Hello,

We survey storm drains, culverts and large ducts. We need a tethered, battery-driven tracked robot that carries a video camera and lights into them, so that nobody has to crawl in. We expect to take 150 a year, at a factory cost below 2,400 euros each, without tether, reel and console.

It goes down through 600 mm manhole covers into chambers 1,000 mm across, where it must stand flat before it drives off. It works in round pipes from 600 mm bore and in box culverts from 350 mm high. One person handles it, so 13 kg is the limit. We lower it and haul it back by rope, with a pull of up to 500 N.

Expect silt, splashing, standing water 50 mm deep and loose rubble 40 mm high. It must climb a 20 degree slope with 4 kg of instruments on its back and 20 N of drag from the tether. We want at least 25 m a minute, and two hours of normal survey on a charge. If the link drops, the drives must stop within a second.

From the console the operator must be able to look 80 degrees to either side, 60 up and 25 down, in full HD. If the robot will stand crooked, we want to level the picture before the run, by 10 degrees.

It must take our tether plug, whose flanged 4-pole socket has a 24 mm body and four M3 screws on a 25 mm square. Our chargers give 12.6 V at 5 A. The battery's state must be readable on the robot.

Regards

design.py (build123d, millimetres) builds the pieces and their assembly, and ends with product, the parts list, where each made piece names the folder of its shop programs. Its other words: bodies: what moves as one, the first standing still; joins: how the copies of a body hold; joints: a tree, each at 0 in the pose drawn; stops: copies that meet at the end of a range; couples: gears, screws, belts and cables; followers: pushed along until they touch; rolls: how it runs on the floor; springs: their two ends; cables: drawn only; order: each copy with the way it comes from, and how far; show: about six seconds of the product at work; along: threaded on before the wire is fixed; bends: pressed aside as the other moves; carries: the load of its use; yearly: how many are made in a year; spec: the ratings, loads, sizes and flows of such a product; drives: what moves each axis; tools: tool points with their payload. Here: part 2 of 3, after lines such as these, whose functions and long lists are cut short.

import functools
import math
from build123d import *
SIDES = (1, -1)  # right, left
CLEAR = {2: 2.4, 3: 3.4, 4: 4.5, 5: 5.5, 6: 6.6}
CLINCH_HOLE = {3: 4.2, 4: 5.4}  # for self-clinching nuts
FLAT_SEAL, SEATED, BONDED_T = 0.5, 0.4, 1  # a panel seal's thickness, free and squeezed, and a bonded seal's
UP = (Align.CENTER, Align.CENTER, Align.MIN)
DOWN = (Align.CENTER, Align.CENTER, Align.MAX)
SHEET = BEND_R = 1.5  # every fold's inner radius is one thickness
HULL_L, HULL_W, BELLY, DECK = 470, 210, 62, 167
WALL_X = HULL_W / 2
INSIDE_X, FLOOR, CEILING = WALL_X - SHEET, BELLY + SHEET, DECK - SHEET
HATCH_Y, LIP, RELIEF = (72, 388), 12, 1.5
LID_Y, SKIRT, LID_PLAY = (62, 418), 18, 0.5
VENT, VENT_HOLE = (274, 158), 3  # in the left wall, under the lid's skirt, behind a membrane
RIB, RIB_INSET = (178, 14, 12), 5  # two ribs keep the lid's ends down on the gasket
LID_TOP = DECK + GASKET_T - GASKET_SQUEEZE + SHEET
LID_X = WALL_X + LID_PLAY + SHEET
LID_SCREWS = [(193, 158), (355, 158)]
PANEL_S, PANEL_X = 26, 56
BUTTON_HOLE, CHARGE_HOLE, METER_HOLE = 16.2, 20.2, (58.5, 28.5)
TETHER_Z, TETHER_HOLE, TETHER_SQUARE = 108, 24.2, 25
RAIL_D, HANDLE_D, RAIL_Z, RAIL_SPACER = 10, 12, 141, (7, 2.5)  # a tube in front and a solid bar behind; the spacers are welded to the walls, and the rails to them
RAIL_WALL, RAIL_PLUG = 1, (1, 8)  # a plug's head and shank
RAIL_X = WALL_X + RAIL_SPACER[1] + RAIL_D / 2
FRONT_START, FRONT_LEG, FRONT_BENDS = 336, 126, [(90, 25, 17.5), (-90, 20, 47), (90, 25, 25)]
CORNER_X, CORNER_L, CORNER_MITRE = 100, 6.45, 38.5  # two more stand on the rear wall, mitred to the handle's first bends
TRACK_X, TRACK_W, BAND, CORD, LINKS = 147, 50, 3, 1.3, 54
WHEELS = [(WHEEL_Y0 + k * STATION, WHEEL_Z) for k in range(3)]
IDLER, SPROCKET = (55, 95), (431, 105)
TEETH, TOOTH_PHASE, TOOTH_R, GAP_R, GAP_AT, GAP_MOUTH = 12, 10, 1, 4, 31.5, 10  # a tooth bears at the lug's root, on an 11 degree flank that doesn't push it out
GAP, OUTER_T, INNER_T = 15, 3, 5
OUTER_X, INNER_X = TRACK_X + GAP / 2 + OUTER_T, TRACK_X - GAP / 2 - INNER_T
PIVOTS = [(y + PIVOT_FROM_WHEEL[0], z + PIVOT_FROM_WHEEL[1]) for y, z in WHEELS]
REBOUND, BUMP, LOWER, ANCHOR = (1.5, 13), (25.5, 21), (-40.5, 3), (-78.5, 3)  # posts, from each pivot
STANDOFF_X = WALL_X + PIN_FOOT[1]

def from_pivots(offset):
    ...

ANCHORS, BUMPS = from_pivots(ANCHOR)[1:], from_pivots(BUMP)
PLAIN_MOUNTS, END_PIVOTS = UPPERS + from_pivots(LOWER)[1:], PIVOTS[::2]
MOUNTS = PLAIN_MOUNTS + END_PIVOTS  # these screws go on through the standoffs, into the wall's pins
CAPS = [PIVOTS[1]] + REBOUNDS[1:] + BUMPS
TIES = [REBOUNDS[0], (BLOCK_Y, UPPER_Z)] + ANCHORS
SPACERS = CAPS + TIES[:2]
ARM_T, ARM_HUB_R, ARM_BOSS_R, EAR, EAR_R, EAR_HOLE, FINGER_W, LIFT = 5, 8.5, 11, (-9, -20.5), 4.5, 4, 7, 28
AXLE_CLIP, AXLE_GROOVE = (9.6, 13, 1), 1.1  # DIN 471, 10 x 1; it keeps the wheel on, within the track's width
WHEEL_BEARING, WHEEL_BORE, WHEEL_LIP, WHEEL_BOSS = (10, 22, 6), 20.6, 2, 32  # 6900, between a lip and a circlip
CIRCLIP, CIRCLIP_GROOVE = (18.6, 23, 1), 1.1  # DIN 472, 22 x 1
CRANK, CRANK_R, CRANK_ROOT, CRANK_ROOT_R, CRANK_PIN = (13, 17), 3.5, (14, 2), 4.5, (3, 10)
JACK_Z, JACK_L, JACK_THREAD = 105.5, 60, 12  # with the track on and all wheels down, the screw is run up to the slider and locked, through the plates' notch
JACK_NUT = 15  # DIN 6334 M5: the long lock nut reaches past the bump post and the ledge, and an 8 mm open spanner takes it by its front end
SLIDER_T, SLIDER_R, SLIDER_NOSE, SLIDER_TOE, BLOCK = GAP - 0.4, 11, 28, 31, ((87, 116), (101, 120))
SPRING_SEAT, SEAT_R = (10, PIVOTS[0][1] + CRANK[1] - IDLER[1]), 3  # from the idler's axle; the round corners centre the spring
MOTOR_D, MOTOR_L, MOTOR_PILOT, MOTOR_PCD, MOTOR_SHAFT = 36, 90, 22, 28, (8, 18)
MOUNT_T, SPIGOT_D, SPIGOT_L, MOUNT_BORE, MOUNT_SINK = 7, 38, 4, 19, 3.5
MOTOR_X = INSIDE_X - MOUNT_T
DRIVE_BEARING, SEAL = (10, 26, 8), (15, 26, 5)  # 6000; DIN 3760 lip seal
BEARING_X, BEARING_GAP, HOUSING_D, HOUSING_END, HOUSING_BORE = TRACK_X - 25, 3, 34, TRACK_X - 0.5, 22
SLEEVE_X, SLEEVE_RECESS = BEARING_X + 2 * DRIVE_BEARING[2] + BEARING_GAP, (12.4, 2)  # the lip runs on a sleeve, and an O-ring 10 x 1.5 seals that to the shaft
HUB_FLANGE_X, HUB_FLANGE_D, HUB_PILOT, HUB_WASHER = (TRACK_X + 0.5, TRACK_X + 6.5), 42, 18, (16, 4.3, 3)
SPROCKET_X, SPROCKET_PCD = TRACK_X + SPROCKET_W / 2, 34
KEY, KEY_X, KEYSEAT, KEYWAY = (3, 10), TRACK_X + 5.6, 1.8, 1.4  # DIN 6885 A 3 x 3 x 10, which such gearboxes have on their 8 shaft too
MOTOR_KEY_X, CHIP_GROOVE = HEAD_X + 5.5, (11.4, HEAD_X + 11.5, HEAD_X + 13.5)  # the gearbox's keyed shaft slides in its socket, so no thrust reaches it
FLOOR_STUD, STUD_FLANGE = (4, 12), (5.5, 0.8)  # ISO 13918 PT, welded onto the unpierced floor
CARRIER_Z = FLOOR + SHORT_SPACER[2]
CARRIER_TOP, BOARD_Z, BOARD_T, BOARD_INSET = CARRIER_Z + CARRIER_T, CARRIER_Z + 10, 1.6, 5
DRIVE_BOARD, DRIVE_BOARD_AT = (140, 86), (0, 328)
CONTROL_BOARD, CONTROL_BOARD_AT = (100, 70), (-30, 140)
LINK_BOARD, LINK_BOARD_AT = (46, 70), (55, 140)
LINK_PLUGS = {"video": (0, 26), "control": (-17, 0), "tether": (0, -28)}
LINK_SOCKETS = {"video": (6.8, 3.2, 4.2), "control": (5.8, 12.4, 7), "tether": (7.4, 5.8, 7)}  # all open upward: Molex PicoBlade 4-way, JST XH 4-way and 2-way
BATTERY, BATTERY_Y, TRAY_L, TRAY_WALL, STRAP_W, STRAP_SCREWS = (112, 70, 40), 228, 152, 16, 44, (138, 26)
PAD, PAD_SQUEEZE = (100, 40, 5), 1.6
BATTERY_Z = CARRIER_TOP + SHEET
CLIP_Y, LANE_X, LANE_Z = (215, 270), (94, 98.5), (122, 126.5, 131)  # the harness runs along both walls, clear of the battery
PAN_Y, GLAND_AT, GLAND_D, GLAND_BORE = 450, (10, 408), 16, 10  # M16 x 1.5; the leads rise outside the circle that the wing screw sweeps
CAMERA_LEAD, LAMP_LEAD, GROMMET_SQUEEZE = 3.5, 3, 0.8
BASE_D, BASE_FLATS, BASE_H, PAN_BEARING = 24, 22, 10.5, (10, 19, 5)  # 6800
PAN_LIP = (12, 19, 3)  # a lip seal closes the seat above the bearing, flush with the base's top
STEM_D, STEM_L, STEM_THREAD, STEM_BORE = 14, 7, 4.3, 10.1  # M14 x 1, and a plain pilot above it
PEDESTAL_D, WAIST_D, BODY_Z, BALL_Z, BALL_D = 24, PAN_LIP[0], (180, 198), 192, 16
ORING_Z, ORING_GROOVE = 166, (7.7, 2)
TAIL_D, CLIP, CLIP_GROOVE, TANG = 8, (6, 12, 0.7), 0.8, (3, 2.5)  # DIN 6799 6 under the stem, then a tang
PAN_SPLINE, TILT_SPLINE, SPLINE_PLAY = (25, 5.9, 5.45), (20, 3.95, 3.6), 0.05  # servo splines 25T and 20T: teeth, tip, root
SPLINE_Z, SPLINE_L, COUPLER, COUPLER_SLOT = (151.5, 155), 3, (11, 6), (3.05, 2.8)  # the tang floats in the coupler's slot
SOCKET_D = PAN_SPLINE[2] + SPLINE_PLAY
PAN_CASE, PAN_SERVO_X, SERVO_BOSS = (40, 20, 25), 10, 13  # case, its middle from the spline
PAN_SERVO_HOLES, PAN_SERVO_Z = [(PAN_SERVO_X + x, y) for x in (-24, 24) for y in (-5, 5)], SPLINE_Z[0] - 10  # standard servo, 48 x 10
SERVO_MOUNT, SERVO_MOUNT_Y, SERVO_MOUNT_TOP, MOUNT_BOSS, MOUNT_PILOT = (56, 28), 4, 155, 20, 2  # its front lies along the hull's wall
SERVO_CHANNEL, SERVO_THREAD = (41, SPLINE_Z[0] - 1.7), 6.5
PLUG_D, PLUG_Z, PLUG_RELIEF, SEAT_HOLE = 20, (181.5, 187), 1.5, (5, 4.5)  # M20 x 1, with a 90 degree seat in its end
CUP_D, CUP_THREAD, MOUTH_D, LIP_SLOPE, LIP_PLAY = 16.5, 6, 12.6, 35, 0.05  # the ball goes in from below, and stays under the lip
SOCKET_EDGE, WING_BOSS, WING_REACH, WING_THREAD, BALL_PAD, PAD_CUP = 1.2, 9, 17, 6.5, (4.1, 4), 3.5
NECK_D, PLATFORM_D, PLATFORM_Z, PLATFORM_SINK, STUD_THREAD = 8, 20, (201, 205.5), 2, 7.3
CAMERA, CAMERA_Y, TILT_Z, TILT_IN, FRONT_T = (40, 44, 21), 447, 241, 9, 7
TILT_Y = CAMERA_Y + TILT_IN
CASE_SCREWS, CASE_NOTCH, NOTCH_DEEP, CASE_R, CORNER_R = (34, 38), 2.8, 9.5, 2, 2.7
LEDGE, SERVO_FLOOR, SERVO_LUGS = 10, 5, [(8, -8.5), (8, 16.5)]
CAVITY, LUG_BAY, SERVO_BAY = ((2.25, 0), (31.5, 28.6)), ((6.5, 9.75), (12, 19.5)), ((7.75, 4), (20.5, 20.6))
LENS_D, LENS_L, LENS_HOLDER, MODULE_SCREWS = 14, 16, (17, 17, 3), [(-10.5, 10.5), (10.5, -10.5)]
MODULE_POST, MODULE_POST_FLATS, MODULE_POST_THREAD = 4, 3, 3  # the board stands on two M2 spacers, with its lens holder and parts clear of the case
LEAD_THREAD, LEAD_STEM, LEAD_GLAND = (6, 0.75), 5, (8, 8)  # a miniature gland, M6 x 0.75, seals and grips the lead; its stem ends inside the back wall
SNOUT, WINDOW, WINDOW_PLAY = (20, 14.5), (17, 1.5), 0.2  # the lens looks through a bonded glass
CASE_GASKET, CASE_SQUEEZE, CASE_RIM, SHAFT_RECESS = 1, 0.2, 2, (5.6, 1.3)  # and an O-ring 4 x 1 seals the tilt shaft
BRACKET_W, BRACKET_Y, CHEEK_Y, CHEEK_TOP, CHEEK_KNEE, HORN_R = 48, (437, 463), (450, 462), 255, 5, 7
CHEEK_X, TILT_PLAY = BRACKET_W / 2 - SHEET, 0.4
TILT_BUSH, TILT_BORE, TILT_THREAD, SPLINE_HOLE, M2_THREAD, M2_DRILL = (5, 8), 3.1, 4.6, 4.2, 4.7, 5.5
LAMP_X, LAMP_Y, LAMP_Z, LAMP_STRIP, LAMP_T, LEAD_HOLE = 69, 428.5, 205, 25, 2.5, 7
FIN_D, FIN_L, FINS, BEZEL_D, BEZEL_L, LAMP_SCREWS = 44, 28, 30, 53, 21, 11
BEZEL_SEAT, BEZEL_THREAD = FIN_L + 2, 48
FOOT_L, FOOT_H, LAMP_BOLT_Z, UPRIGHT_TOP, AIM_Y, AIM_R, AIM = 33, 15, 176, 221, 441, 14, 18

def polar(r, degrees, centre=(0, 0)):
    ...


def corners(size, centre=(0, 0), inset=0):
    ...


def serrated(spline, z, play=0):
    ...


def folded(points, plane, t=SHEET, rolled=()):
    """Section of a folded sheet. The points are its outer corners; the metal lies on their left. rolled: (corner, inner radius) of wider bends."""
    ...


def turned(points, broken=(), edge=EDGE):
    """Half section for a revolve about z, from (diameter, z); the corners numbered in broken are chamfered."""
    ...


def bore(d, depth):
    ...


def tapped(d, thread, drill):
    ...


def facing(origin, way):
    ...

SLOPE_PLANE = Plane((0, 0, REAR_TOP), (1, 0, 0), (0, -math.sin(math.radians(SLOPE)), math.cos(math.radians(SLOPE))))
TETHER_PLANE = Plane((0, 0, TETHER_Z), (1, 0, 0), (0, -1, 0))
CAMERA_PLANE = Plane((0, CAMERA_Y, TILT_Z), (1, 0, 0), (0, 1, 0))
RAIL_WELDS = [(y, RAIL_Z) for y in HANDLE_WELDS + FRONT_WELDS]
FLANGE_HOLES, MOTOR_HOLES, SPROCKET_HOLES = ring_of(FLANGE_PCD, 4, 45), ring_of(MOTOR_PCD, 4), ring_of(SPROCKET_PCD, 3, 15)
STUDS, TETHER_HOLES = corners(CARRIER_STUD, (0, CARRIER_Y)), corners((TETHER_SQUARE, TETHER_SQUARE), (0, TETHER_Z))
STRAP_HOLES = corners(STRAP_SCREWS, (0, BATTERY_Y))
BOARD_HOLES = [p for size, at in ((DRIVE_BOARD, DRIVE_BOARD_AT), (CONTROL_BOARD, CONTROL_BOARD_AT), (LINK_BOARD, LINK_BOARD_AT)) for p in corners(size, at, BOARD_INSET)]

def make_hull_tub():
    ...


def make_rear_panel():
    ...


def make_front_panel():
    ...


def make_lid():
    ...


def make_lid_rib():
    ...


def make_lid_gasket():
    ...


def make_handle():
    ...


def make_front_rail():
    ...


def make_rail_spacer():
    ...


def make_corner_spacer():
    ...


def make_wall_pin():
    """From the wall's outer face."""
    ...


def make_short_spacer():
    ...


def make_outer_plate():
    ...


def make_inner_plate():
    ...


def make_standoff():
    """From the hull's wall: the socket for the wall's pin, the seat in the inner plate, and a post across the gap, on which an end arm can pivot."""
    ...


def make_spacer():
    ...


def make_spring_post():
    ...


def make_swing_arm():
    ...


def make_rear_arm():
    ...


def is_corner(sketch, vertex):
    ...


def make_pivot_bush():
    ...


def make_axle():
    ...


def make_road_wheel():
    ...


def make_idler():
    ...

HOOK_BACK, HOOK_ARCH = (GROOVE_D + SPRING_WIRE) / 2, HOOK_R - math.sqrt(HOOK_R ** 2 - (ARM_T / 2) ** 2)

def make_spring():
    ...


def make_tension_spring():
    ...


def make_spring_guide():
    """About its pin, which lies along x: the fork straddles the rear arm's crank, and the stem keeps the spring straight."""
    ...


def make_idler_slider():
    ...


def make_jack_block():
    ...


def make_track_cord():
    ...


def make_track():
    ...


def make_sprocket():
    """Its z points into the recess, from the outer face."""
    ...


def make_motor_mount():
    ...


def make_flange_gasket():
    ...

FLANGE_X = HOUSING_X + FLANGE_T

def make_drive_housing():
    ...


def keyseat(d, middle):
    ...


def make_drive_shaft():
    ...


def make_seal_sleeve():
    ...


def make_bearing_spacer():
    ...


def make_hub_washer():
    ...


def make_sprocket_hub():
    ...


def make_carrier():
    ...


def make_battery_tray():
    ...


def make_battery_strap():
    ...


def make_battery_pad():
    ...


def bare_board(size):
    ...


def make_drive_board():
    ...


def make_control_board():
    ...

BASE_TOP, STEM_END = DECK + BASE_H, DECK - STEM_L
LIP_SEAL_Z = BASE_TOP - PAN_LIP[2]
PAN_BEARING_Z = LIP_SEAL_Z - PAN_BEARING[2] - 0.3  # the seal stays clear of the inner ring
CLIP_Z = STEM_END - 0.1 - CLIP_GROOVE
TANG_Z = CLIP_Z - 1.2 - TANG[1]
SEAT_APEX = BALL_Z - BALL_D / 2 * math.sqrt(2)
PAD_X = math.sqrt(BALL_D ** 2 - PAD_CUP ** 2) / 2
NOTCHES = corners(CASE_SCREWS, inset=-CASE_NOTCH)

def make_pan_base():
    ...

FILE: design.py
def make_servo_mount():
    """The pan base screws into it through the deck; one bore centres both that and the servo."""
    with BuildPart() as mount:
        with BuildSketch(Plane.XY.offset(PAN_SERVO_Z)):
            with Locations((PAN_SERVO_X, SERVO_MOUNT_Y)):
                RectangleRounded(*SERVO_MOUNT, 1)
        extrude(amount=SERVO_MOUNT_TOP - PAN_SERVO_Z)
        with Locations((0, 0, CEILING)):
            Cylinder(MOUNT_BOSS / 2, CEILING - SERVO_MOUNT_TOP, align=DOWN)
            bore(STEM_D + 0.05, MOUNT_PILOT)
            bore(STEM_D, CEILING - STEM_END + 1.5)  # M14 x 1
            bore(SERVO_BOSS + 0.1, CEILING - PAN_SERVO_Z)
        with Locations((PAN_SERVO_X, SERVO_MOUNT_Y, SERVO_CHANNEL[1])):
            Box(SERVO_CHANNEL[0], SERVO_MOUNT[1], SERVO_CHANNEL[1] - PAN_SERVO_Z, align=DOWN, mode=Mode.SUBTRACT)
        with Locations(*[facing((*p, PAN_SERVO_Z), (0, 0, -1)) for p in PAN_SERVO_HOLES]):
            tapped(3, SERVO_THREAD, SERVO_THREAD + 1.5)
    return mount.part


def make_pan_coupler():
    (d, high), low = COUPLER, SPLINE_Z[0]
    with BuildPart() as coupler:
        revolve(turned([(SOCKET_D, low), (d, low), (d, low + high), (0, low + high), (0, SPLINE_Z[1]), (SOCKET_D, SPLINE_Z[1])], (1, 2), 0.3))
        extrude(serrated(PAN_SPLINE, low, SPLINE_PLAY + 0.02), SPLINE_L, mode=Mode.SUBTRACT)
        with Locations((0, 0, low + high)):
            Box(d, *COUPLER_SLOT, align=DOWN, mode=Mode.SUBTRACT)
    return coupler.part


def make_pedestal():
    """Solid, so that nothing runs down it into the hull."""
    journal, low, (groove, width), (shoulder, top) = PAN_BEARING[0], BODY_Z[0], ORING_GROOVE, PLUG_Z
    collar = PAN_BEARING_Z + PAN_BEARING[2]
    tail = [(0, TANG_Z), (TAIL_D, TANG_Z), (TAIL_D, CLIP_Z), (CLIP[0], CLIP_Z), (CLIP[0], CLIP_Z + CLIP_GROOVE), (TAIL_D, CLIP_Z + CLIP_GROOVE), (TAIL_D, STEM_END + 0.5), (journal, STEM_END + 0.5)]
    neck = [(journal, ORING_Z - width / 2), (groove, ORING_Z - width / 2), (groove, ORING_Z + width / 2), (journal, ORING_Z + width / 2), (journal, collar), (WAIST_D - 0.6, collar), (WAIST_D, LIP_SEAL_Z), (WAIST_D, BASE_TOP + 1)]
    plug = [(PLUG_D - PLUG_RELIEF, shoulder), (PLUG_D - PLUG_RELIEF, shoulder + PLUG_RELIEF), (PLUG_D, shoulder + PLUG_RELIEF), (PLUG_D, top)]
    seat = [(2 * (top - SEAT_APEX), top), (SEAT_HOLE[0], SEAT_APEX + SEAT_HOLE[0] / 2), (SEAT_HOLE[0], top - SEAT_HOLE[1]), (0, top - SEAT_HOLE[1])]
    with BuildPart() as pedestal:
        revolve(turned([*tail, *neck, (PEDESTAL_D, low), (PEDESTAL_D, shoulder), *plug, *seat], (1, 7, 21)))
        with Locations(*[(0, s * (TANG[0] + TAIL_D) / 2, TANG_Z) for s in SIDES]):
            Box(TAIL_D, TAIL_D, TANG[1], align=UP, mode=Mode.SUBTRACT)
    return pedestal.part


def lip_z(d):
    """The height at which the lip's cone has this diameter."""
    slope = math.radians(LIP_SLOPE)
    return BALL_Z + (BALL_D / 2 + LIP_PLAY - d / 2 * math.cos(slope)) / math.sin(slope)


def socket_outline():
    with BuildSketch() as outline:
        Circle(PEDESTAL_D / 2)
        with Locations((WING_REACH / 2, 0)):
            RectangleRounded(WING_REACH, WING_BOSS, 1)
        fillet([v for v in outline.vertices() if is_corner(outline.sketch, v)], 3.5)
    return outline.sketch


def make_ball_socket():
    """The wing screw's pad wedges the ball between this lip and the pedestal's seat."""
    low, top, drilled = PLUG_Z[0], BODY_Z[1], PLUG_Z[0] + CUP_THREAD + 1.5
    with BuildPart() as socket:
        with Locations((0, 0, low)):
            Cylinder(PEDESTAL_D / 2, top - low, align=UP)
        chamfer(socket.edges().sort_by(Axis.Z)[-1], SOCKET_EDGE)
        extrude(Plane.XY.offset(BALL_Z) * socket_outline(), WING_BOSS / 2, both=True)
        revolve(turned([(0, low), (PLUG_D, low), (PLUG_D, low + CUP_THREAD), (PLUG_D - 1, low + CUP_THREAD), (PLUG_D - 1, drilled), (CUP_D, drilled), (CUP_D, lip_z(CUP_D)), (MOUTH_D, lip_z(MOUTH_D)),
                        (MOUTH_D, top), (0, top)]), mode=Mode.SUBTRACT)
        with Locations(facing((WING_REACH, 0, BALL_Z), (1, 0, 0))):
            tapped(5, WING_THREAD, WING_REACH)
    return socket.part


def make_ball_pad():
    """From its cupped end."""
    d, long = BALL_PAD
    with BuildPart() as pad:
        revolve(turned([(PAD_CUP, 0), (d, 0), (d, long), (0, long), (0, PAD_CUP / 2 * math.tan(math.radians(20)))], (2,), 0.3))
    return pad.part


def make_ball_stud():
    """About the ball's centre."""
    top = PLATFORM_Z[0] + PLATFORM_SINK - BALL_Z
    with BuildPart() as stud:
        Sphere(BALL_D / 2)
        revolve(turned([(0, 0), (NECK_D, 0), (NECK_D, top), (0, top)], (2,), 0.3))
        with Locations((0, 0, top)):
            tapped(5, STUD_THREAD, STUD_THREAD + 1.3)
    return stud.part


def make_platform():
    (low, top), socket = PLATFORM_Z, NECK_D + 0.1
    with BuildPart() as platform:
        revolve(turned([(socket, low), (PLATFORM_D, low), (PLATFORM_D, top), (CLEAR[5], top), (CLEAR[5], low + PLATFORM_SINK), (socket, low + PLATFORM_SINK)], (1, 2)))
    return platform.part


def make_camera_bracket():
    low, half = PLATFORM_Z[1], BRACKET_W / 2
    with BuildPart() as bracket:
        extrude(folded([(-half, CHEEK_TOP), (-half, low), (half, low), (half, CHEEK_TOP)], Plane.XZ.offset(-BRACKET_Y[0])), BRACKET_Y[1] - BRACKET_Y[0], dir=(0, 1, 0))
        with BuildSketch(Plane.YZ) as cheek:
            knee = low + CHEEK_KNEE
            Polygon((BRACKET_Y[0], low), (BRACKET_Y[1], low), (BRACKET_Y[1], knee), (CHEEK_Y[1], CHEEK_TOP), (CHEEK_Y[0], CHEEK_TOP), (BRACKET_Y[0], knee), align=None)
            fillet(cheek.vertices().group_by(Axis.Y)[-1], 3)
        extrude(amount=half, both=True, mode=Mode.INTERSECT)
        with Locations((0, PAN_Y, low + SHEET)):
            bore(CLEAR[5], SHEET)
        with Locations(*[facing((half, TILT_Y, TILT_Z + k * HORN_R), (1, 0, 0)) for k in (-1, 0, 1)]):
            bore(CLEAR[2], SHEET)
        with Locations(facing((-half, TILT_Y, TILT_Z), (-1, 0, 0))):
            bore(TILT_BUSH[0] + 0.2, SHEET)
    return bracket.part


def make_tilt_bush():
    flange, end = CHEEK_X - CAMERA[0] / 2 - TILT_PLAY, BRACKET_W / 2 - CAMERA[0] / 2 + TILT_PLAY
    with BuildPart() as bush:
        revolve(turned([(TILT_BORE, 0), (TILT_BUSH[1], 0), (TILT_BUSH[1], flange), (TILT_BUSH[0], flange), (TILT_BUSH[0], end), (TILT_BORE, end)], (1, 4), 0.3))
    return bush.part


def camera_cavity():
    with BuildSketch() as cavity:
        for centre, size in (CAVITY, LUG_BAY):
            with Locations(centre):
                RectangleRounded(*size, CORNER_R)
    return cavity.sketch


def make_camera_body():
    width, height, depth = CAMERA
    with BuildPart() as body:
        with BuildSketch():
            RectangleRounded(width, height, CASE_R)
        extrude(amount=depth)
        with BuildSketch():
            with Locations(*NOTCHES):
                RectangleRounded(4 * CASE_NOTCH, 4 * CASE_NOTCH, CASE_NOTCH)
        extrude(amount=NOTCH_DEEP, mode=Mode.SUBTRACT)
        extrude(Plane.XY.offset(LEDGE) * camera_cavity(), depth - LEDGE, mode=Mode.SUBTRACT)
        with BuildSketch(Plane.XY.offset(SERVO_FLOOR)):
            with Locations(SERVO_BAY[0]):
                RectangleRounded(*SERVO_BAY[1], CORNER_R)
        extrude(amount=LEDGE - SERVO_FLOOR, mode=Mode.SUBTRACT)
        with Locations((0, 0, LEDGE)):
            with Locations(*SERVO_LUGS):
                tapped(2, M2_THREAD, M2_DRILL)
        with Locations((0, 0, depth)):
            bore(LEAD_THREAD[0], depth)
            with Locations(*corners(CASE_SCREWS)):
                bore(CLEAR[2], depth)
        with Locations(facing((width / 2, 0, TILT_IN), (1, 0, 0))):
            bore(SPLINE_HOLE, 3)
            bore(*SHAFT_RECESS)
        with Locations(facing((-width / 2, 0, TILT_IN), (-1, 0, 0))):
            tapped(3, TILT_THREAD, TILT_THREAD + 0.8)
    return body.part


def make_camera_gasket():
    with BuildPart() as gasket:
        with BuildSketch():
            RectangleRounded(*CAMERA[:2], CASE_R)
            Rectangle(CAMERA[0] - 2 * CASE_RIM, CAMERA[1] - 2 * CASE_RIM, mode=Mode.SUBTRACT)
            with Locations(*corners(CASE_SCREWS)):
                Circle(CASE_NOTCH)
                Circle(CLEAR[2] / 2, mode=Mode.SUBTRACT)
        extrude(amount=CASE_GASKET)
    return gasket.part


def make_camera_front():
    snout, long = SNOUT
    with BuildPart() as front:
        with BuildSketch():
            RectangleRounded(*CAMERA[:2], CASE_R)
        extrude(amount=-FRONT_T)
        Cylinder(snout / 2, long, align=DOWN)
        bore(LENS_D + 0.2, long)
        with Locations(facing((0, 0, -long), (0, 0, -1))):
            bore(WINDOW[0] + WINDOW_PLAY, WINDOW[1])
        with Locations(*corners(CASE_SCREWS), *[(x, -y) for x, y in MODULE_SCREWS]):
            tapped(2, M2_THREAD, M2_DRILL)
    return front.part


def make_lamp_foot():
    with BuildPart() as foot:
        extrude(folded([(LAMP_Y, DECK + FOOT_H), (LAMP_Y, DECK), (LAMP_Y + FOOT_L, DECK)], Plane.YZ, LAMP_T), LAMP_STRIP / 2, both=True)
        with BuildSketch(Plane.XY.offset(DECK)):
            with Locations((0, AIM_Y)):
                Circle(4.2 / 2)
            SlotArc(Edge.make_three_point_arc(*(polar(AIM_R, 90 + k * (AIM - 0.6), (0, AIM_Y)) for k in (-1, 0, 1))), 3.3)
        extrude(amount=LAMP_T, mode=Mode.SUBTRACT)
        with Locations(facing((0, LAMP_Y, LAMP_BOLT_Z), (0, -1, 0))):
            bore(CLINCH_HOLE[4], LAMP_T)
    return foot.part


def make_lamp_upright():
    """Drawn in (x, z)."""
    with BuildPart() as upright:
        with BuildSketch() as outline:
            with Locations((0, DECK + 0.5)):
                Rectangle(LAMP_STRIP, UPRIGHT_TOP - DECK - 0.5 - LAMP_STRIP / 2, align=(Align.CENTER, Align.MIN))
            with Locations((0, UPRIGHT_TOP - LAMP_STRIP / 2)):
                Circle(LAMP_STRIP / 2)
            for z, d in ((LAMP_BOLT_Z, CLEAR[4]), (LAMP_Z, LEAD_HOLE), (LAMP_Z - LAMP_SCREWS, CLEAR[3]), (LAMP_Z + LAMP_SCREWS, CLEAR[3])):
                with Locations((0, z)):
                    Circle(d / 2, mode=Mode.SUBTRACT)
        extrude(amount=LAMP_T)
    return upright.part


# ---------------------------------------------------------------- standard parts

def hexagon(flats, z=0):
    with BuildSketch(Plane.XY.offset(z)) as outline:
        RegularPolygon(flats / 2, 6, major_radius=False)
    return outline.sketch


@functools.cache
def cap_screw(d, length):  # ISO 4762
    head, key = {2: (3.8, 1.5), 3: (5.5, 2.5), 4: (7, 3), 5: (8.5, 4), 6: (10, 5)}[d]
    with BuildPart() as screw:
        revolve(turned([(0, -length), (d, -length), (d, 0), (head, 0), (head, d), (0, d)], (1, 4), d / 10))
        extrude(hexagon(key, d), -0.55 * d, mode=Mode.SUBTRACT)
    return screw.part


@functools.cache
def button_screw(d, length):  # ISO 7380
    head, high, key = 1.9 * d, 0.55 * d, {3: 2, 4: 2.5, 5: 3}[d]
    with BuildPart() as screw:
        with BuildSketch(Plane.XZ):
            with BuildLine():
                Polyline((0.4 * d, high), (0, high), (0, -length), (0.4 * d, -length), (d / 2, 0.1 * d - length), (d / 2, 0), (head / 2, 0), (head / 2, 0.15 * high))
                RadiusArc((head / 2, 0.15 * high), (0.4 * d, high), -1.1 * d)
            make_face()
        revolve()
        extrude(hexagon(key, high), -0.6 * high, mode=Mode.SUBTRACT)
    return screw.part


@functools.cache
def pan_screw(d, length):  # ISO 7045
    head, high = {2: (4, 1.6), 3: (5.6, 2.4)}[d]
    with BuildPart() as screw:
        revolve(turned([(0, -length), (d, -length), (d, 0), (head, 0), (head, high), (0, high)], (4,), 0.35 * d))
        with Locations((0, 0, high)):
            for turn in (0, 90):
                Box(0.5 * head, 0.2 * d, high / 2, rotation=(0, 0, turn), align=DOWN, mode=Mode.SUBTRACT)
    return screw.part


def hex_screw(d, length, flats, high):  # ISO 4017, threaded up to the head
    with BuildPart() as screw:
        revolve(turned([(0, -length), (d, -length), (d, 0), (0, 0)], (1,), d / 10))
        extrude(hexagon(flats), high)
    return screw.part


def nut(d, flats, high, collar=0):
    with BuildPart() as body:
        extrude(hexagon(flats), high)
        if collar:
            Cylinder(0.47 * flats, high + collar, align=UP)
        Cylinder(d / 2, high + collar, align=UP, mode=Mode.SUBTRACT)
    return body.part


@functools.cache
def ring(inside, outside, high):
    with BuildPart() as body:
        Cylinder(outside / 2, high, align=UP)
        Cylinder(inside / 2, high, align=UP, mode=Mode.SUBTRACT)
    return body.part


def clinch_nut(d=4, outside=7.9, high=2):
    with BuildPart() as body:
        revolve(turned([(d, -0.9), (CLINCH_HOLE[d], -0.9), (CLINCH_HOLE[d], 0), (outside, 0), (outside, high), (d, high)]))
    return body.part


BLIND_NUT = {3: (6.35, 3.8, 8.5, 5.3), 4: (7.95, 5.2, 9.8, 6.8)}  # PEM B: head, barrel, height over the sheet, thread from the shank's end


def blind_nut(d):
    head, barrel, high, deep = BLIND_NUT[d]
    with BuildPart() as body:
        revolve(turned([(d, -0.9), (CLINCH_HOLE[d], -0.9), (CLINCH_HOLE[d], 0), (head, 0), (head, 1.5), (barrel, 1.5), (barrel, high), (0, high), (0, deep - 0.9), (d, deep - 0.9)]))
    return body.part


def make_floor_stud():
    (d, long), (flange, thick) = FLOOR_STUD, STUD_FLANGE
    with BuildPart() as body:
        revolve(turned([(0, 0), (flange, 0), (flange, thick), (d, thick), (d, long), (0, long)], (4,)))
    return body.part


def make_rail_plug():
    (head, shank), d = RAIL_PLUG, RAIL_D - 2 * RAIL_WALL + GROMMET_SQUEEZE
    with BuildPart() as plug:
        revolve(turned([(0, -shank), (d, -shank), (d, 0), (RAIL_D, 0), (RAIL_D, head), (0, head)], (1, 4)))
    return plug.part


def make_module_post():
    with BuildPart() as post:
        extrude(hexagon(MODULE_POST_FLATS), MODULE_POST)
        Cylinder(1, MODULE_POST_THREAD, align=DOWN)
        with Locations((0, 0, MODULE_POST)):
            bore(2, MODULE_POST_THREAD)
    return post.part


def make_e_clip():
    groove, outside, t = CLIP
    with BuildPart() as clip:
        with BuildSketch():
            Circle(outside / 2)
            Circle(groove / 2, mode=Mode.SUBTRACT)
            Rectangle(outside, 5.3, align=(Align.MIN, Align.CENTER), mode=Mode.SUBTRACT)
        extrude(amount=t)
    return clip.part


def make_axle_circlip():
    inside, outside, t = AXLE_CLIP
    with BuildPart() as clip:
        with BuildSketch():
            Circle(outside / 2)
            Circle(inside / 2, mode=Mode.SUBTRACT)
            Rectangle(outside, 3, align=(Align.MIN, Align.CENTER), mode=Mode.SUBTRACT)
        extrude(amount=t)
    return clip.part


def make_circlip():
    inside, outside, t = CIRCLIP
    with BuildPart() as clip:
        with BuildSketch():
            Circle(outside / 2)
            Circle(inside / 2, mode=Mode.SUBTRACT)
            Rectangle(outside, 7, align=(Align.MIN, Align.CENTER), mode=Mode.SUBTRACT)
        extrude(amount=-t)
    return clip.part


def make_cable_clip():
    """z points away from the wall, x along the cables."""
    with BuildPart() as clip:
        Box(18, 19, 1.5, align=UP)
        with BuildSketch(Plane.YZ):
            with Locations((0, 6.75)):
                RectangleRounded(17, 13.5, 2.5)
                RectangleRounded(14, 10.5, 1, mode=Mode.SUBTRACT)
            with Locations((4, 13)):
                Rectangle(1, 3, mode=Mode.SUBTRACT)
        extrude(amount=5, both=True)
    return clip.part


def stud(d, length):
    with BuildPart() as body:
        revolve(turned([(0, 0), (d, 0), (d, length), (0, length)], (2,), 0.12 * d))
    return body.part


def bearing_rings(size):
    """Inner ring, and outer ring with its shields."""
    d, outside, width = size
    split, land = d + 0.32 * (outside - d), outside - 0.25 * (outside - d)
    with BuildPart() as outer:
        revolve(turned([(split + 0.1, 0.3), (land, 0.3), (land, 0), (outside, 0), (outside, width), (land, width), (land, width - 0.3), (split + 0.1, width - 0.3)]))
    return ring(d, split, width), outer.part


def o_ring(inside, cord):
    with BuildPart() as body:
        Torus((inside + cord) / 2, cord / 2)
    return body.part


def make_key():
    with BuildPart() as key:
        extrude(keyseat(0, 0), KEY[0])
    return key.part


# ---------------------------------------------------------------- bought units

def make_gearmotor():
    """Face at z = 0: gearbox, can and encoder cap behind it."""
    with BuildPart() as motor:
        revolve(turned([(0, -MOTOR_L), (30, -MOTOR_L), (30, 8 - MOTOR_L), (MOTOR_D - 0.4, 8 - MOTOR_L), (MOTOR_D - 0.4, -32), (MOTOR_D, -32), (MOTOR_D, 0), (MOTOR_PILOT - 0.04, 0), (MOTOR_PILOT - 0.04, 2),
                        (MOTOR_SHAFT[0] + 0.1, 2), (MOTOR_SHAFT[0] + 0.1, -10), (0, -10)], (1, 3)))
        with Locations(*MOTOR_HOLES):
            bore(3, 7)
    return motor.part


def make_motor_shaft():
    with BuildPart() as shaft:
        revolve(turned([(0, -10), (MOTOR_SHAFT[0] - 0.02, -10), (MOTOR_SHAFT[0] - 0.02, MOTOR_SHAFT[1]), (0, MOTOR_SHAFT[1])], (2,)))
        extrude(keyseat(MOTOR_SHAFT[0], MOTOR_KEY_X - MOTOR_X), -KEYSEAT, mode=Mode.SUBTRACT)
    return shaft.part


def make_battery():
    with BuildPart() as pack:
        Box(*BATTERY, align=UP)
        fillet(pack.edges().filter_by(Axis.Y), 8)
    return pack.part


def make_link_module():
    with BuildPart() as module:
        add(bare_board(LINK_BOARD))
        for place, size in (((-4, 14), (10, 7, 4)), ((8, 0), (14, 14, 2))):
            with Locations((*place, BOARD_T)):
                Box(*size, align=UP)
        for name, (long, wide, high) in LINK_SOCKETS.items():
            with Locations((*LINK_PLUGS[name], BOARD_T)):
                Box(long, wide, high, align=UP)
                Box(long - 1, wide - 1, high, align=UP, mode=Mode.SUBTRACT)
    return module.part


def make_button():
    with BuildPart() as button:
        revolve(turned([(0, -28), (14, -28), (14, -18), (16, -18), (16, 0), (19, 0), (19, 0.8), (16.5, 2), (13, 2), (13, 1.2), (12, 1.2), (12, 2), (0, 2)]))
    return button.part


METER_SCREEN, METER_RIM, METER_KEYS = ((-1, 0), (32, 15.5)), (34, 17.5), [(21, -6.3), (21, 6.3)]

def make_meter():
    with BuildPart() as meter:
        Box(61, 33, 2, align=UP)
        chamfer(meter.edges().group_by(Axis.Z)[-1], 0.8)
        Box(METER_HOLE[0] - 0.3, METER_HOLE[1] - 0.3, 11.5, align=DOWN)
        with BuildSketch(Plane.XZ):  # two catches behind the panel
            for s in SIDES:
                Polygon(*[(s * 29, -SHEET), (s * 29, -7), (s * 29.8, -SHEET)][::s], align=None)
        extrude(amount=4, both=True)
        with Locations((0, 0, 2)):  # the face lies in a raised rim
            Box(57, 29, 0.3, align=DOWN, mode=Mode.SUBTRACT)
        with BuildSketch(Plane.XY.offset(2)):
            with Locations(METER_SCREEN[0]):
                Rectangle(*METER_SCREEN[1])
            with Locations(*METER_KEYS):
                Circle(4.2)
        extrude(amount=-1, mode=Mode.SUBTRACT)
        with BuildSketch(Plane.XY.offset(1)):  # the rims of screen and keys lie behind the face
            with Locations(METER_SCREEN[0]):
                Rectangle(*METER_RIM)
            with Locations(*METER_KEYS):
                Circle(4.8)
        extrude(amount=-1, mode=Mode.SUBTRACT)
    return meter.part


def make_meter_screen():
    with BuildPart() as screen:
        Box(*METER_SCREEN[1], 0.6, align=UP)
        Box(*METER_RIM, 1, align=DOWN)
    return screen.part


def make_meter_key():
    with BuildPart() as key:
        revolve(turned([(0, -1), (9.6, -1), (9.6, 0), (8.4, 0), (8.4, 1.4), (0, 1.4)], (4,), 0.3))
    return key.part


def make_charge_socket():
    with BuildPart() as socket:
        revolve(turned([(0, -16), (20, -16), (20, 0), (26, 0), (26, 2.5), (19, 2.5), (19, 8), (14, 8), (14, 0), (0, 0)], (4,)))
    return socket.part


def make_charge_cap():
    with BuildPart() as cap:
        revolve(turned([(19, 3.5), (23, 3.5), (23, 10), (17, 10), (17, 9.4), (15.5, 9.4), (15.5, 10), (11, 10), (11, 9.4), (0, 9.4), (0, 8), (19, 8)], (2,), 0.8))
        with BuildSketch(Plane.XY.offset(8)):
            with Locations((0, 12.5)):
                RectangleRounded(6, 6, 2)
        extrude(amount=1.6)
        with Locations((0, -13, 3.5)):  # its strap
            Box(7, 5, 6, align=UP)
    return cap.part


def tether_flange():
    with BuildSketch() as flange:
        RectangleRounded(33, 33, 3.5)
        Circle(12, mode=Mode.SUBTRACT)
        with GridLocations(TETHER_SQUARE, TETHER_SQUARE, 2, 2):
            Circle(CLEAR[3] / 2, mode=Mode.SUBTRACT)
    return flange.sketch


def make_tether_seal():
    with BuildPart() as seal:
        extrude(tether_flange(), FLAT_SEAL)
    return seal.part


def make_tether_socket():
    with BuildPart() as socket:
        extrude(tether_flange(), 3)
        revolve(turned([(0, -14), (24, -14), (24, 3), (27, 3), (27, 6), (25, 6), (25, 16), (19, 16), (19, 5), (0, 5)]))
    return socket.part


def make_tether_cap():
    with BuildPart() as cap:
        revolve(turned([(25, 6.2), (29, 6.2), (29, 18), (25, 18), (25, 17.3), (0, 17.3), (0, 16), (25, 16)], (2,), 0.8))
        with Locations(Location((0, 0, 6.2), (0, 0, 15))):  # its strap, and the tab that pulls it off
            with Locations((0, 17.5, 0)):
                Box(6, 8, 7, align=UP)
            with Locations((0, 15, 10.2)):
                Cylinder(2.4, 1.6, align=UP)
    return cap.part


GLAND_LEADS = [((0, -2.3), CAMERA_LEAD), ((-2.1, 1.7), LAMP_LEAD), ((2.1, 1.7), LAMP_LEAD)]
GLAND_FLATS, GLAND_STEM, GLAND_H, GLAND_INSERT = 19, 8, 14, 8
GLAND_Z = DECK + SEATED


def cable_gland(d, stem, flats, high, hole):
    """Its sealing face at z = 0: the threaded stem below, the body's hexagon and the dome nut above."""
    with BuildPart() as gland:
        revolve(turned([(hole, -stem), (d, -stem), (d, 0), (0.9 * flats, 0), (0.9 * flats, 0.85 * high), (0.7 * flats, high), (hole, high)], (1,)))
        extrude(hexagon(flats), high / 4)
        extrude(hexagon(flats, 0.4 * high), 0.4 * high)
        with Locations((0, 0, high)):
            bore(hole, high)
    return gland.part


def make_gland():
    """The dome stands on the deck, and is tightened from above. With the insert out, the leads' plugs pass its bore one by one."""
    return cable_gland(GLAND_D, GLAND_STEM, GLAND_FLATS, GLAND_H, GLAND_BORE)


def make_camera_gland():
    """Drawn as the dome squeezes its insert on the lead."""
    return cable_gland(LEAD_THREAD[0], LEAD_STEM, *LEAD_GLAND, CAMERA_LEAD)


def make_gland_insert():
    """Slit to each hole; the dome squeezes it on the leads."""
    with BuildPart() as insert:
        Cylinder((GLAND_BORE + GROMMET_SQUEEZE) / 2, GLAND_INSERT, align=DOWN)
        for place, d in GLAND_LEADS:
            with Locations(place):
                bore(d, GLAND_INSERT)
    return insert.part


def make_pan_servo():
    with BuildPart() as servo:
        with Locations((PAN_SERVO_X, 0, SPLINE_Z[0] - 2)):
            Box(*PAN_CASE, align=DOWN)
        with BuildSketch(Plane.XY.offset(PAN_SERVO_Z)):
            with Locations((PAN_SERVO_X, 0)):
                RectangleRounded(55, 19, 1.5)
            with Locations(*PAN_SERVO_HOLES):
                Circle(CLEAR[3] / 2, mode=Mode.SUBTRACT)
        extrude(amount=-2.5)
        with Locations((0, 0, SPLINE_Z[0] - 0.5)):
            Cylinder(SERVO_BOSS / 2, 1.5, align=DOWN)
            bore(PAN_SPLINE[1] + 0.2, 6.5)
    return servo.part


def make_pan_spline():
    with BuildPart() as spline:
        _, tip, root = PAN_SPLINE
        revolve(turned([(0, SPLINE_Z[0] - 7), (tip + 0.1, SPLINE_Z[0] - 7), (tip + 0.1, SPLINE_Z[0] - 0.3), (root - 0.1, SPLINE_Z[0] - 0.3), (root - 0.1, SPLINE_Z[1]), (0, SPLINE_Z[1])], (4,), 0.3))
        extrude(serrated(PAN_SPLINE, SPLINE_Z[0] - 0.3), SPLINE_L)
        with Locations((0, 0, SPLINE_Z[1])):
            bore(3, 7)
    return spline.part


def make_wing_screw():
    """From its tip, along z."""
    with BuildPart() as screw:
        revolve(turned([(0, 0), (5, 0), (5, 6), (8, 6), (8, 8), (7, 8), (7, 15), (0, 15)], (1,)))
        with BuildSketch(Plane.XZ):
            with Locations((0, 18)):
                RectangleRounded(14, 9, 3)
        extrude(amount=1.75, both=True)
    return screw.part


def make_tilt_servo():
    """In the camera's frame."""
    with BuildPart() as servo:
        with BuildSketch(Plane.XY.offset(SERVO_FLOOR)):
            with Locations((10.2, 4)):
                RectangleRounded(14.6, 20, 2)
        extrude(amount=8)
        with BuildSketch(Plane.XY.offset(LEDGE)):
            with Locations((SERVO_LUGS[0][0], 4)):
                SlotOverall(30, 5, rotation=90)
            with Locations(*SERVO_LUGS):
                Circle(1.1, mode=Mode.SUBTRACT)
        extrude(amount=1.5)
        with Locations(facing((17.5, 0, TILT_IN), (1, 0, 0))):
            bore(4.1, 4)
    return servo.part


def make_tilt_spline():
    """Along z as it lies along x."""
    with BuildPart() as spline:
        revolve(turned([(0, 13.5), (4, 13.5), (4, CHEEK_X - 2), (0, CHEEK_X - 2)]))
        extrude(serrated(TILT_SPLINE, CHEEK_X - 2), 2)
        with Locations((0, 0, CHEEK_X)):
            bore(2, 5)
    return spline.part


def make_horn():
    with BuildPart() as horn:
        with BuildSketch():
            SlotCenterToCenter(2 * HORN_R, 7)
            add(serrated(TILT_SPLINE, 0, SPLINE_PLAY), mode=Mode.SUBTRACT)
            with Locations((-HORN_R, 0), (HORN_R, 0)):
                Circle(1, mode=Mode.SUBTRACT)
        extrude(amount=-2)
    return horn.part


def make_camera_module():
    """The board's front face at z = 0, the lens ahead of it."""
    with BuildPart() as module:
        with BuildSketch():
            RectangleRounded(26, 26, 1.5)
            with Locations(*MODULE_SCREWS):
                Circle(1.1, mode=Mode.SUBTRACT)
        extrude(amount=-BOARD_T)
        revolve(turned([(0, 0), (LENS_D, 0), (LENS_D, LENS_L), (11, LENS_L), (9, LENS_L - 1.2), (0, LENS_L - 0.4)], (2,)))
        Box(*LENS_HOLDER, align=UP)
    return module.part


def make_grommet(wall, lead):
    """Drawn as its lead stretches it."""
    with BuildPart() as grommet:
        revolve(turned([(lead, -3), (7, -3), (10, -1.5), (10, 0), (LEAD_HOLE + GROMMET_SQUEEZE, 0), (LEAD_HOLE + GROMMET_SQUEEZE, wall), (lead, wall)]))
    return grommet.part


def make_window():
    with BuildPart() as glass:
        Cylinder(WINDOW[0] / 2, WINDOW[1], align=DOWN)
    return glass.part


def make_vent():
    with BuildPart() as patch:
        Cylinder(5, 0.3, align=UP)
    return patch.part


def make_lamp_body():
    """The back at z = 0."""
    with BuildPart() as lamp:
        with BuildSketch():
            Circle(15)
            with PolarLocations(FIN_D / 2 - 4, FINS):
                Rectangle(8, 1.6)
        extrude(amount=FIN_L)
        revolve(turned([(0, FIN_L), (BEZEL_D, FIN_L), (BEZEL_D, BEZEL_SEAT), (BEZEL_THREAD, BEZEL_SEAT), (BEZEL_THREAD, BEZEL_SEAT + 4), (BEZEL_THREAD - 4, BEZEL_SEAT + 4), (BEZEL_THREAD - 4, BEZEL_SEAT), (0, BEZEL_SEAT)]))
        with Locations(facing((0, 0, 0), (0, 0, -1))):
            bore(4, 4)
            with Locations((0, -LAMP_SCREWS), (0, LAMP_SCREWS)):
                bore(3, 7)
    return lamp.part


def make_lamp_bezel():
    low, top = BEZEL_SEAT, FIN_L + BEZEL_L
    with BuildPart() as bezel:
        revolve(turned([(BEZEL_THREAD, low), (BEZEL_D, low), (BEZEL_D, top), (BEZEL_D - 8, top), (BEZEL_D - 8, top - 2), (BEZEL_THREAD, top - 2)], (2,), 0.8))
    return bezel.part


def make_lamp_lens():
    low, top = BEZEL_SEAT, FIN_L + BEZEL_L - 2
    with BuildPart() as lens:
        revolve(turned([(0, low), (12, low), (BEZEL_THREAD, top - 3), (BEZEL_THREAD, top), (0, top)]))
    return lens.part


# ---------------------------------------------------------------- placing

def outward(side, x, place, turn=0):
    """z points out of that side; x points down before the turn, which is about the robot's +x."""
    y, z = polar(1, turn - 90)
    return Location(Plane((side * x, *place), (0, y, z), (side, 0, 0)))


def inward(side, x, place, turn=0):
    return outward(-side, -x, place, turn)


def flat(x, place=(0, 0)):
    return Location(Plane((x, *place), (0, 1, 0), (1, 0, 0)))


def forward(x, y, z):
    return Location(Plane((x, y, z), (1, 0, 0), (0, 1, 0)))


def backward(x, y, z):
    return Location(Plane((x, y, z), (1, 0, 0), (0, -1, 0)))


def hanging(x, y, z):
    return Location((x, y, z), (180, 0, 0))


def on_slope(x, y=0, z=0):
    return Location(SLOPE_PLANE) * Pos(x, PANEL_S + y, z)


def in_camera(x=0, y=0, z=0):
    return Location(CAMERA_PLANE) * Pos(x, y, z)


def shaft_line(side, x=0, turning=False):
    return outward(side, x, SPROCKET, (90 + TOOTH_PHASE) * turning)


ARMS = [(s, k) for s in SIDES for k in range(3)]
SPRUNG = [(s, k) for s, k in ARMS if k]  # the arms with an extension spring
AXLES = [(s, WHEELS[k]) for s, k in ARMS] + [(s, IDLER) for s in SIDES]
HUBS = [outward(end, end * s * TRACK_X + TRACK_W / 2, place) for s, place in AXLES for end in SIDES]  # each disc's outer face
SPRING_WAY = (Vector(EAR) - Vector(ANCHOR)).normalized()
JACK_HEAD = IDLER[0] + SLIDER_NOSE + JACK_L
JACK_IN = BLOCK[0][1] - IDLER[0] - SLIDER_NOSE  # from the block's face to the screw's tip
CRANK_AT, SEAT_AT = from_pivots(CRANK)[0], (IDLER[0] + SPRING_SEAT[0], IDLER[1] + SPRING_SEAT[1])


def spring_end(side, k, run):
    return [side * TRACK_X, ANCHORS[k - 1][0] + SPRING_WAY.X * (run - HOOK_BACK), ANCHORS[k - 1][1] + SPRING_WAY.Y * (run - HOOK_BACK)]


def spring_place(side, k):
    """The first hook lies in the arm's plane, and the second across it."""
    return Location(Plane(spring_end(side, k, 0), (0, -SPRING_WAY.Y, SPRING_WAY.X), (0, SPRING_WAY.X, SPRING_WAY.Y)))


def on_shaft(side, x, d):
    return shaft_line(side, x, True) * Pos(d / 2 - KEYSEAT, 0)


if __name__ == "__main__":
    short_spacer, clinch4, blind3, blind4, wall_pin = make_short_spacer(), clinch_nut(), blind_nut(3), blind_nut(4), make_wall_pin()
    bonded4, rib, circlip, axle_clip, cord, cable_clip, hub_washer = ring(4.1, 7.2, BONDED_T), make_lid_rib(), make_circlip(), make_axle_circlip(), make_track_cord(), make_cable_clip(), make_hub_washer()
    outer_plate, inner_plate, standoff, spacer, spring_post = make_outer_plate(), make_inner_plate(), make_standoff(), make_spacer(), make_spring_post()
    arm, bush, axle, spring, road_wheel, idler = make_swing_arm(), make_pivot_bush(), make_axle(), make_spring(), make_road_wheel(), make_idler()
    slider, jack_block, jack_screw, jack_nut, track, sprocket = make_idler_slider(), make_jack_block(), hex_screw(5, JACK_L, 8, 3.5), nut(5, 8, JACK_NUT), make_track(), make_sprocket()
    mount, gasket, housing, shaft, bearing_spacer, hub = make_motor_mount(), make_flange_gasket(), make_drive_housing(), make_drive_shaft(), make_bearing_spacer(), make_sprocket_hub()
    gearmotor, motor_shaft, key, seal_sleeve, sleeve_ring = make_gearmotor(), make_motor_shaft(), make_key(), make_seal_sleeve(), o_ring(10, 1.5)
    wheel_rings, drive_rings, pan_rings = bearing_rings(WHEEL_BEARING), bearing_rings(DRIVE_BEARING), bearing_rings(PAN_BEARING)
    foot, upright, lamp, bezel, lens = make_lamp_foot(), make_lamp_upright(), make_lamp_body(), make_lamp_bezel(), make_lamp_lens()
    floor_stud, aim_stud, lock_nut, meter_key = make_floor_stud(), stud(3, 4), nut(4, 7, 3.2, 1.8), make_meter_key()
    lamp_grommet, rail_spacer, corner_spacer, rail_plug, module_post = make_grommet(LAMP_T, LAMP_LEAD), make_rail_spacer(), make_corner_spacer(), make_rail_plug(), make_module_post()
    rear_arm, tension_spring, spring_guide, guide_pin = make_rear_arm(), make_tension_spring(), make_spring_guide(), stud(*CRANK_PIN)
    drive_seats = [shaft_line(s, BEARING_X + k * (DRIVE_BEARING[2] + BEARING_GAP)) for s in SIDES for k in (0, 1)]
    sprocket_places = [inward(s, SPROCKET_X, SPROCKET, 90 + TOOTH_PHASE) for s in SIDES]

    assembly = Compound(children=[
        Location() * make_hull_tub(),  # Hull tub-1
        Location() * make_rear_panel(),  # Rear panel-1
        Location() * make_front_panel(),  # Front panel-1
        Location() * make_lid(),  # Lid-1
        Pos(0, sum(HATCH_Y) / 2, DECK) * make_lid_gasket(),  # Lid gasket-1
        *[Location((0, y + way * RIB_INSET, LID_TOP - SHEET), (0, 0, 90 - 90 * way)) * rib for y, way in zip(HATCH_Y, SIDES)],  # Lid rib
        *[inward(s, INSIDE_X, p) * blind4 for s in SIDES for p in LID_SCREWS],  # Lid nut
        *[outward(s, WALL_X, p) * ring(4.3, 12, LID_PLAY) for s in SIDES for p in LID_SCREWS],  # Lid shim
        *[outward(s, LID_X, p) * button_screw(4, 8) for s in SIDES for p in LID_SCREWS],  # Lid screw
        inward(-1, INSIDE_X, VENT) * make_vent(),  # Vent-1
        Pos(0, 0, RAIL_Z) * make_handle(),  # Handle-1
        Pos(0, 0, RAIL_Z) * make_front_rail(),  # Front rail-1
        *[outward(s, WALL_X, p) * rail_spacer for s in SIDES for p in RAIL_WELDS],  # Rail spacer
        *[backward(s * CORNER_X, 0, RAIL_Z) * Rot(0, 0, 90 - 90 * s) * corner_spacer for s in SIDES],  # Corner spacer
        *[backward(s * RAIL_X, FRONT_START, RAIL_Z) * rail_plug for s in SIDES],  # Rail plug

        on_slope(-PANEL_X) * ring(16, 19, FLAT_SEAL),  # Button seal-1
        on_slope(-PANEL_X, 0, SEATED) * make_button(),  # Power button-1
        on_slope(-PANEL_X, 0, -SHEET - 3) * nut(16, 19, 3),  # Button nut-1
        on_slope(0) * make_meter(),  # Battery meter-1
        on_slope(*METER_SCREEN[0], 1) * make_meter_screen(),  # Meter screen-1
        *[on_slope(*p, 1) * meter_key for p in METER_KEYS],  # Meter key
        on_slope(PANEL_X) * ring(20, 26, FLAT_SEAL),  # Charge seal-1
        on_slope(PANEL_X, 0, SEATED) * make_charge_socket(),  # Charge socket-1
        on_slope(PANEL_X, 0, SEATED + 2.5) * ring(19, 24, 1),  # Charge ring-1
        on_slope(PANEL_X, 0, SEATED) * make_charge_cap(),  # Charge cap-1
        on_slope(PANEL_X, 0, -SHEET - 3) * nut(20, 24, 3),  # Socket nut-1
        Location(TETHER_PLANE) * make_tether_seal(),  # Tether seal-1
        Location(TETHER_PLANE.offset(SEATED)) * make_tether_socket(),  # Tether socket-1
        Location(TETHER_PLANE.offset(SEATED)) * make_tether_cap(),  # Tether cap-1
        *[forward(x, SHEET, z) * blind3 for x, z in TETHER_HOLES],  # Tether nut
        *[backward(x, -3 - SEATED, z) * button_screw(3, 8) for x, z in TETHER_HOLES],  # Tether screw

        *[outward(s, STANDOFF_X, p) * standoff for s in SIDES for p in MOUNTS],  # Standoff
        *[outward(s, WALL_X, p) * wall_pin for s in SIDES for p in MOUNTS],  # Wall pin
        *[flat(s * (INNER_X + INNER_T / 2) - INNER_T / 2) * inner_plate for s in SIDES],  # Inner plate
        *[flat(s * (OUTER_X - OUTER_T / 2) - OUTER_T / 2) * outer_plate for s in SIDES],  # Outer plate
        *[outward(s, TRACK_X - GAP / 2, p) * spacer for s in SIDES for p in SPACERS],  # Spacer
        *[outward(s, TRACK_X - GAP / 2, p) * spring_post for s in SIDES for p in ANCHORS],  # Spring post
        *[outward(s, OUTER_X, p) * cap_screw(5, 10) for s in SIDES for p in CAPS],  # Post screw
        *[outward(s, OUTER_X, p) * button_screw(5, 10) for s in SIDES for p in TIES],  # Tie screw
        *[outward(s, OUTER_X, p) * button_screw(5, 40) for s in SIDES for p in PLAIN_MOUNTS],  # Frame screw
        *[outward(s, OUTER_X, p) * cap_screw(5, 40) for s in SIDES for p in END_PIVOTS],  # Pivot screw
        *[flat(s * TRACK_X, PIVOTS[k]) * arm for s, k in SPRUNG],  # Swing arm
        *[flat(s * TRACK_X, PIVOTS[0]) * rear_arm for s in SIDES],  # Rear arm
        *[flat(s * TRACK_X, PIVOTS[k]) * bush for s, k in ARMS],  # Pivot bush
        *[spring_place(s, k) * spring for s, k in SPRUNG],  # Spring
        *[forward(s * TRACK_X, *SEAT_AT) * tension_spring for s in SIDES],  # Tension spring
        *[forward(s * TRACK_X, *CRANK_AT) * spring_guide for s in SIDES],  # Spring guide
        *[flat(s * TRACK_X - CRANK_PIN[1] / 2, CRANK_AT) * guide_pin for s in SIDES],  # Guide pin
        *[flat(s * TRACK_X, p) * axle for s, p in AXLES],  # Axle
        *[at * road_wheel for at in HUBS[:12]],  # Road wheel
        *[at * idler for at in HUBS[12:]],  # Idler
        *[at * Pos(0, 0, -WHEEL_LIP - WHEEL_BEARING[2]) * wheel_rings[0] for at in HUBS],  # Wheel bearing inner
        *[at * Pos(0, 0, -WHEEL_LIP - WHEEL_BEARING[2]) * wheel_rings[1] for at in HUBS],  # Wheel bearing outer
        *[at * Pos(0, 0, -WHEEL_LIP - WHEEL_BEARING[2]) * circlip for at in HUBS],  # Wheel circlip
        *[at * Pos(0, 0, -WHEEL_LIP) * axle_clip for at in HUBS],  # Axle circlip
        *[flat(s * TRACK_X, IDLER) * slider for s in SIDES],  # Idler slider
        *[flat(s * TRACK_X) * jack_block for s in SIDES],  # Jack block
        *[forward(s * TRACK_X, JACK_HEAD, JACK_Z) * jack_screw for s in SIDES],  # Jack screw
        *[forward(s * TRACK_X, BLOCK[0][1], JACK_Z) * jack_nut for s in SIDES],  # Jack nut
        *[flat(s * TRACK_X) * track for s in SIDES],  # Track
        *[flat(s * TRACK_X) * cord for s in SIDES],  # Track cord

        *[shaft_line(s, MOTOR_X) * gearmotor for s in SIDES],  # Gearmotor
        *[shaft_line(s, MOTOR_X, True) * motor_shaft for s in SIDES],  # Motor shaft
        *[shaft_line(s) * mount for s in SIDES],  # Motor mount
        *[shaft_line(s, INSIDE_X + SPIGOT_L - MOUNT_SINK) * Pos(*p) * cap_screw(3, 12) for s in SIDES for p in MOTOR_HOLES],  # Motor screw
        *[shaft_line(s, WALL_X) * gasket for s in SIDES],  # Flange gasket
        *[shaft_line(s) * housing for s in SIDES],  # Drive housing
        *[shaft_line(s, FLANGE_X) * Pos(*p) * bonded4 for s in SIDES for p in FLANGE_HOLES],  # Flange seal
        *[shaft_line(s, FLANGE_X + BONDED_T) * Pos(*p) * cap_screw(4, 16) for s in SIDES for p in FLANGE_HOLES],  # Flange screw
        *[shaft_line(s, 0, True) * shaft for s in SIDES],  # Drive shaft
        *[on_shaft(s, MOTOR_KEY_X, MOTOR_SHAFT[0]) * key for s in SIDES],  # Motor key
        *[at * drive_rings[0] for at in drive_seats],  # Drive bearing inner
        *[at * drive_rings[1] for at in drive_seats],  # Drive bearing outer
        *[shaft_line(s, BEARING_X + DRIVE_BEARING[2]) * bearing_spacer for s in SIDES],  # Bearing spacer
        *[shaft_line(s, HOUSING_END - SEAL[2]) * ring(*SEAL) for s in SIDES],  # Shaft seal
        *[shaft_line(s, SLEEVE_X + SLEEVE_RECESS[1] / 2) * sleeve_ring for s in SIDES],  # Sleeve O-ring
        *[shaft_line(s) * seal_sleeve for s in SIDES],  # Seal sleeve
        *[on_shaft(s, KEY_X, DRIVE_BEARING[0]) * key for s in SIDES],  # Key
        *[shaft_line(s, 0, True) * hub for s in SIDES],  # Sprocket hub
        *[shaft_line(s, SPROCKET_X) * hub_washer for s in SIDES],  # Hub washer
        *[shaft_line(s, SPROCKET_X + HUB_WASHER[2]) * cap_screw(4, 12) for s in SIDES],  # Hub screw
        *[at * sprocket for at in sprocket_places],  # Sprocket
        *[at * hanging(*p, 0) * ring(4.3, 9, 0.8) for at in sprocket_places for p in SPROCKET_HOLES],  # Sprocket washer
        *[at * hanging(*p, -0.8) * cap_screw(4, 12) for at in sprocket_places for p in SPROCKET_HOLES],  # Sprocket screw

        *[Pos(*p, FLOOR) * floor_stud for p in STUDS],  # Floor stud
        *[Pos(*p, FLOOR) * short_spacer for p in STUDS],  # Short spacer
        Pos(0, 0, CARRIER_Z) * make_carrier(),  # Carrier-1
        *[Pos(*p, CARRIER_TOP) * lock_nut for p in STUDS],  # Carrier nut
        *[Pos(*p, CARRIER_Z) * ring(3, CLINCH_HOLE[3], BOARD_Z - CARRIER_Z) for p in BOARD_HOLES],  # Board standoff
        Pos(*DRIVE_BOARD_AT, BOARD_Z) * make_drive_board(),  # Drive board-1
        Pos(*CONTROL_BOARD_AT, BOARD_Z) * make_control_board(),  # Control board-1
        Pos(*LINK_BOARD_AT, BOARD_Z) * make_link_module(),  # Link module-1
        *[Pos(*p, BOARD_Z + BOARD_T) * pan_screw(3, 6) for p in BOARD_HOLES],  # Board screw
        *[hanging(*p, CARRIER_Z) * clinch4 for p in STRAP_HOLES],  # Strap nut
        Pos(0, BATTERY_Y, CARRIER_TOP) * make_battery_tray(),  # Battery tray-1
        Pos(0, BATTERY_Y, BATTERY_Z) * make_battery(),  # Battery-1
        Pos(0, BATTERY_Y, BATTERY_Z + BATTERY[2] - PAD_SQUEEZE) * make_battery_pad(),  # Battery pad-1
        Pos(0, BATTERY_Y, BATTERY_Z) * make_battery_strap(),  # Battery strap-1
        *[Pos(*p, BATTERY_Z + SHEET) * cap_screw(4, 8) for p in STRAP_HOLES],  # Strap screw
        *[inward(s, INSIDE_X, (y, LANE_Z[1]), 90) * cable_clip for s in SIDES for y in CLIP_Y],  # Cable clip

        Pos(*GLAND_AT, DECK) * ring(GLAND_D, GLAND_FLATS, FLAT_SEAL),  # Gland seal-1
        Pos(*GLAND_AT, GLAND_Z) * make_gland(),  # Gland-1
        Pos(*GLAND_AT, GLAND_Z + GLAND_H) * make_gland_insert(),  # Gland insert-1
        hanging(*GLAND_AT, CEILING) * nut(GLAND_D, GLAND_FLATS, 3),  # Gland nut-1
        Pos(0, PAN_Y, DECK) * ring(STEM_D, BASE_FLATS, FLAT_SEAL),  # Pan seal-1
        Pos(0, PAN_Y) * make_pan_base(),  # Pan base-1
        Pos(0, PAN_Y, PAN_BEARING_Z) * pan_rings[0],  # Pan bearing inner-1
        Pos(0, PAN_Y, PAN_BEARING_Z) * pan_rings[1],  # Pan bearing outer-1
        Pos(0, PAN_Y, LIP_SEAL_Z) * ring(*PAN_LIP),  # Pan lip seal-1
        Pos(0, PAN_Y) * make_servo_mount(),  # Servo mount-1
        Pos(0, PAN_Y) * make_pan_servo(),  # Pan servo-1
        Pos(0, PAN_Y) * make_pan_spline(),  # Pan spline-1
        *[hanging(x, PAN_Y + y, PAN_SERVO_Z - 2.5) * cap_screw(3, 8) for x, y in PAN_SERVO_HOLES],  # Servo screw
        Pos(0, PAN_Y) * make_pan_coupler(),  # Pan coupler-1
        Pos(0, PAN_Y) * make_pedestal(),  # Pedestal-1
        Pos(0, PAN_Y, ORING_Z) * o_ring(7.6, 1.5),  # Pan O-ring-1
        Pos(0, PAN_Y, CLIP_Z) * make_e_clip(),  # Pan clip-1
        Pos(0, PAN_Y) * make_ball_socket(),  # Ball socket-1
        Pos(0, PAN_Y, BALL_Z) * make_ball_stud(),  # Ball stud-1
        outward(1, PAD_X, (PAN_Y, BALL_Z)) * make_ball_pad(),  # Ball pad-1
        outward(1, PAD_X + BALL_PAD[1], (PAN_Y, BALL_Z), 90) * make_wing_screw(),  # Wing screw-1
        Pos(0, PAN_Y) * make_platform(),  # Platform-1
        Location() * make_camera_bracket(),  # Camera bracket-1
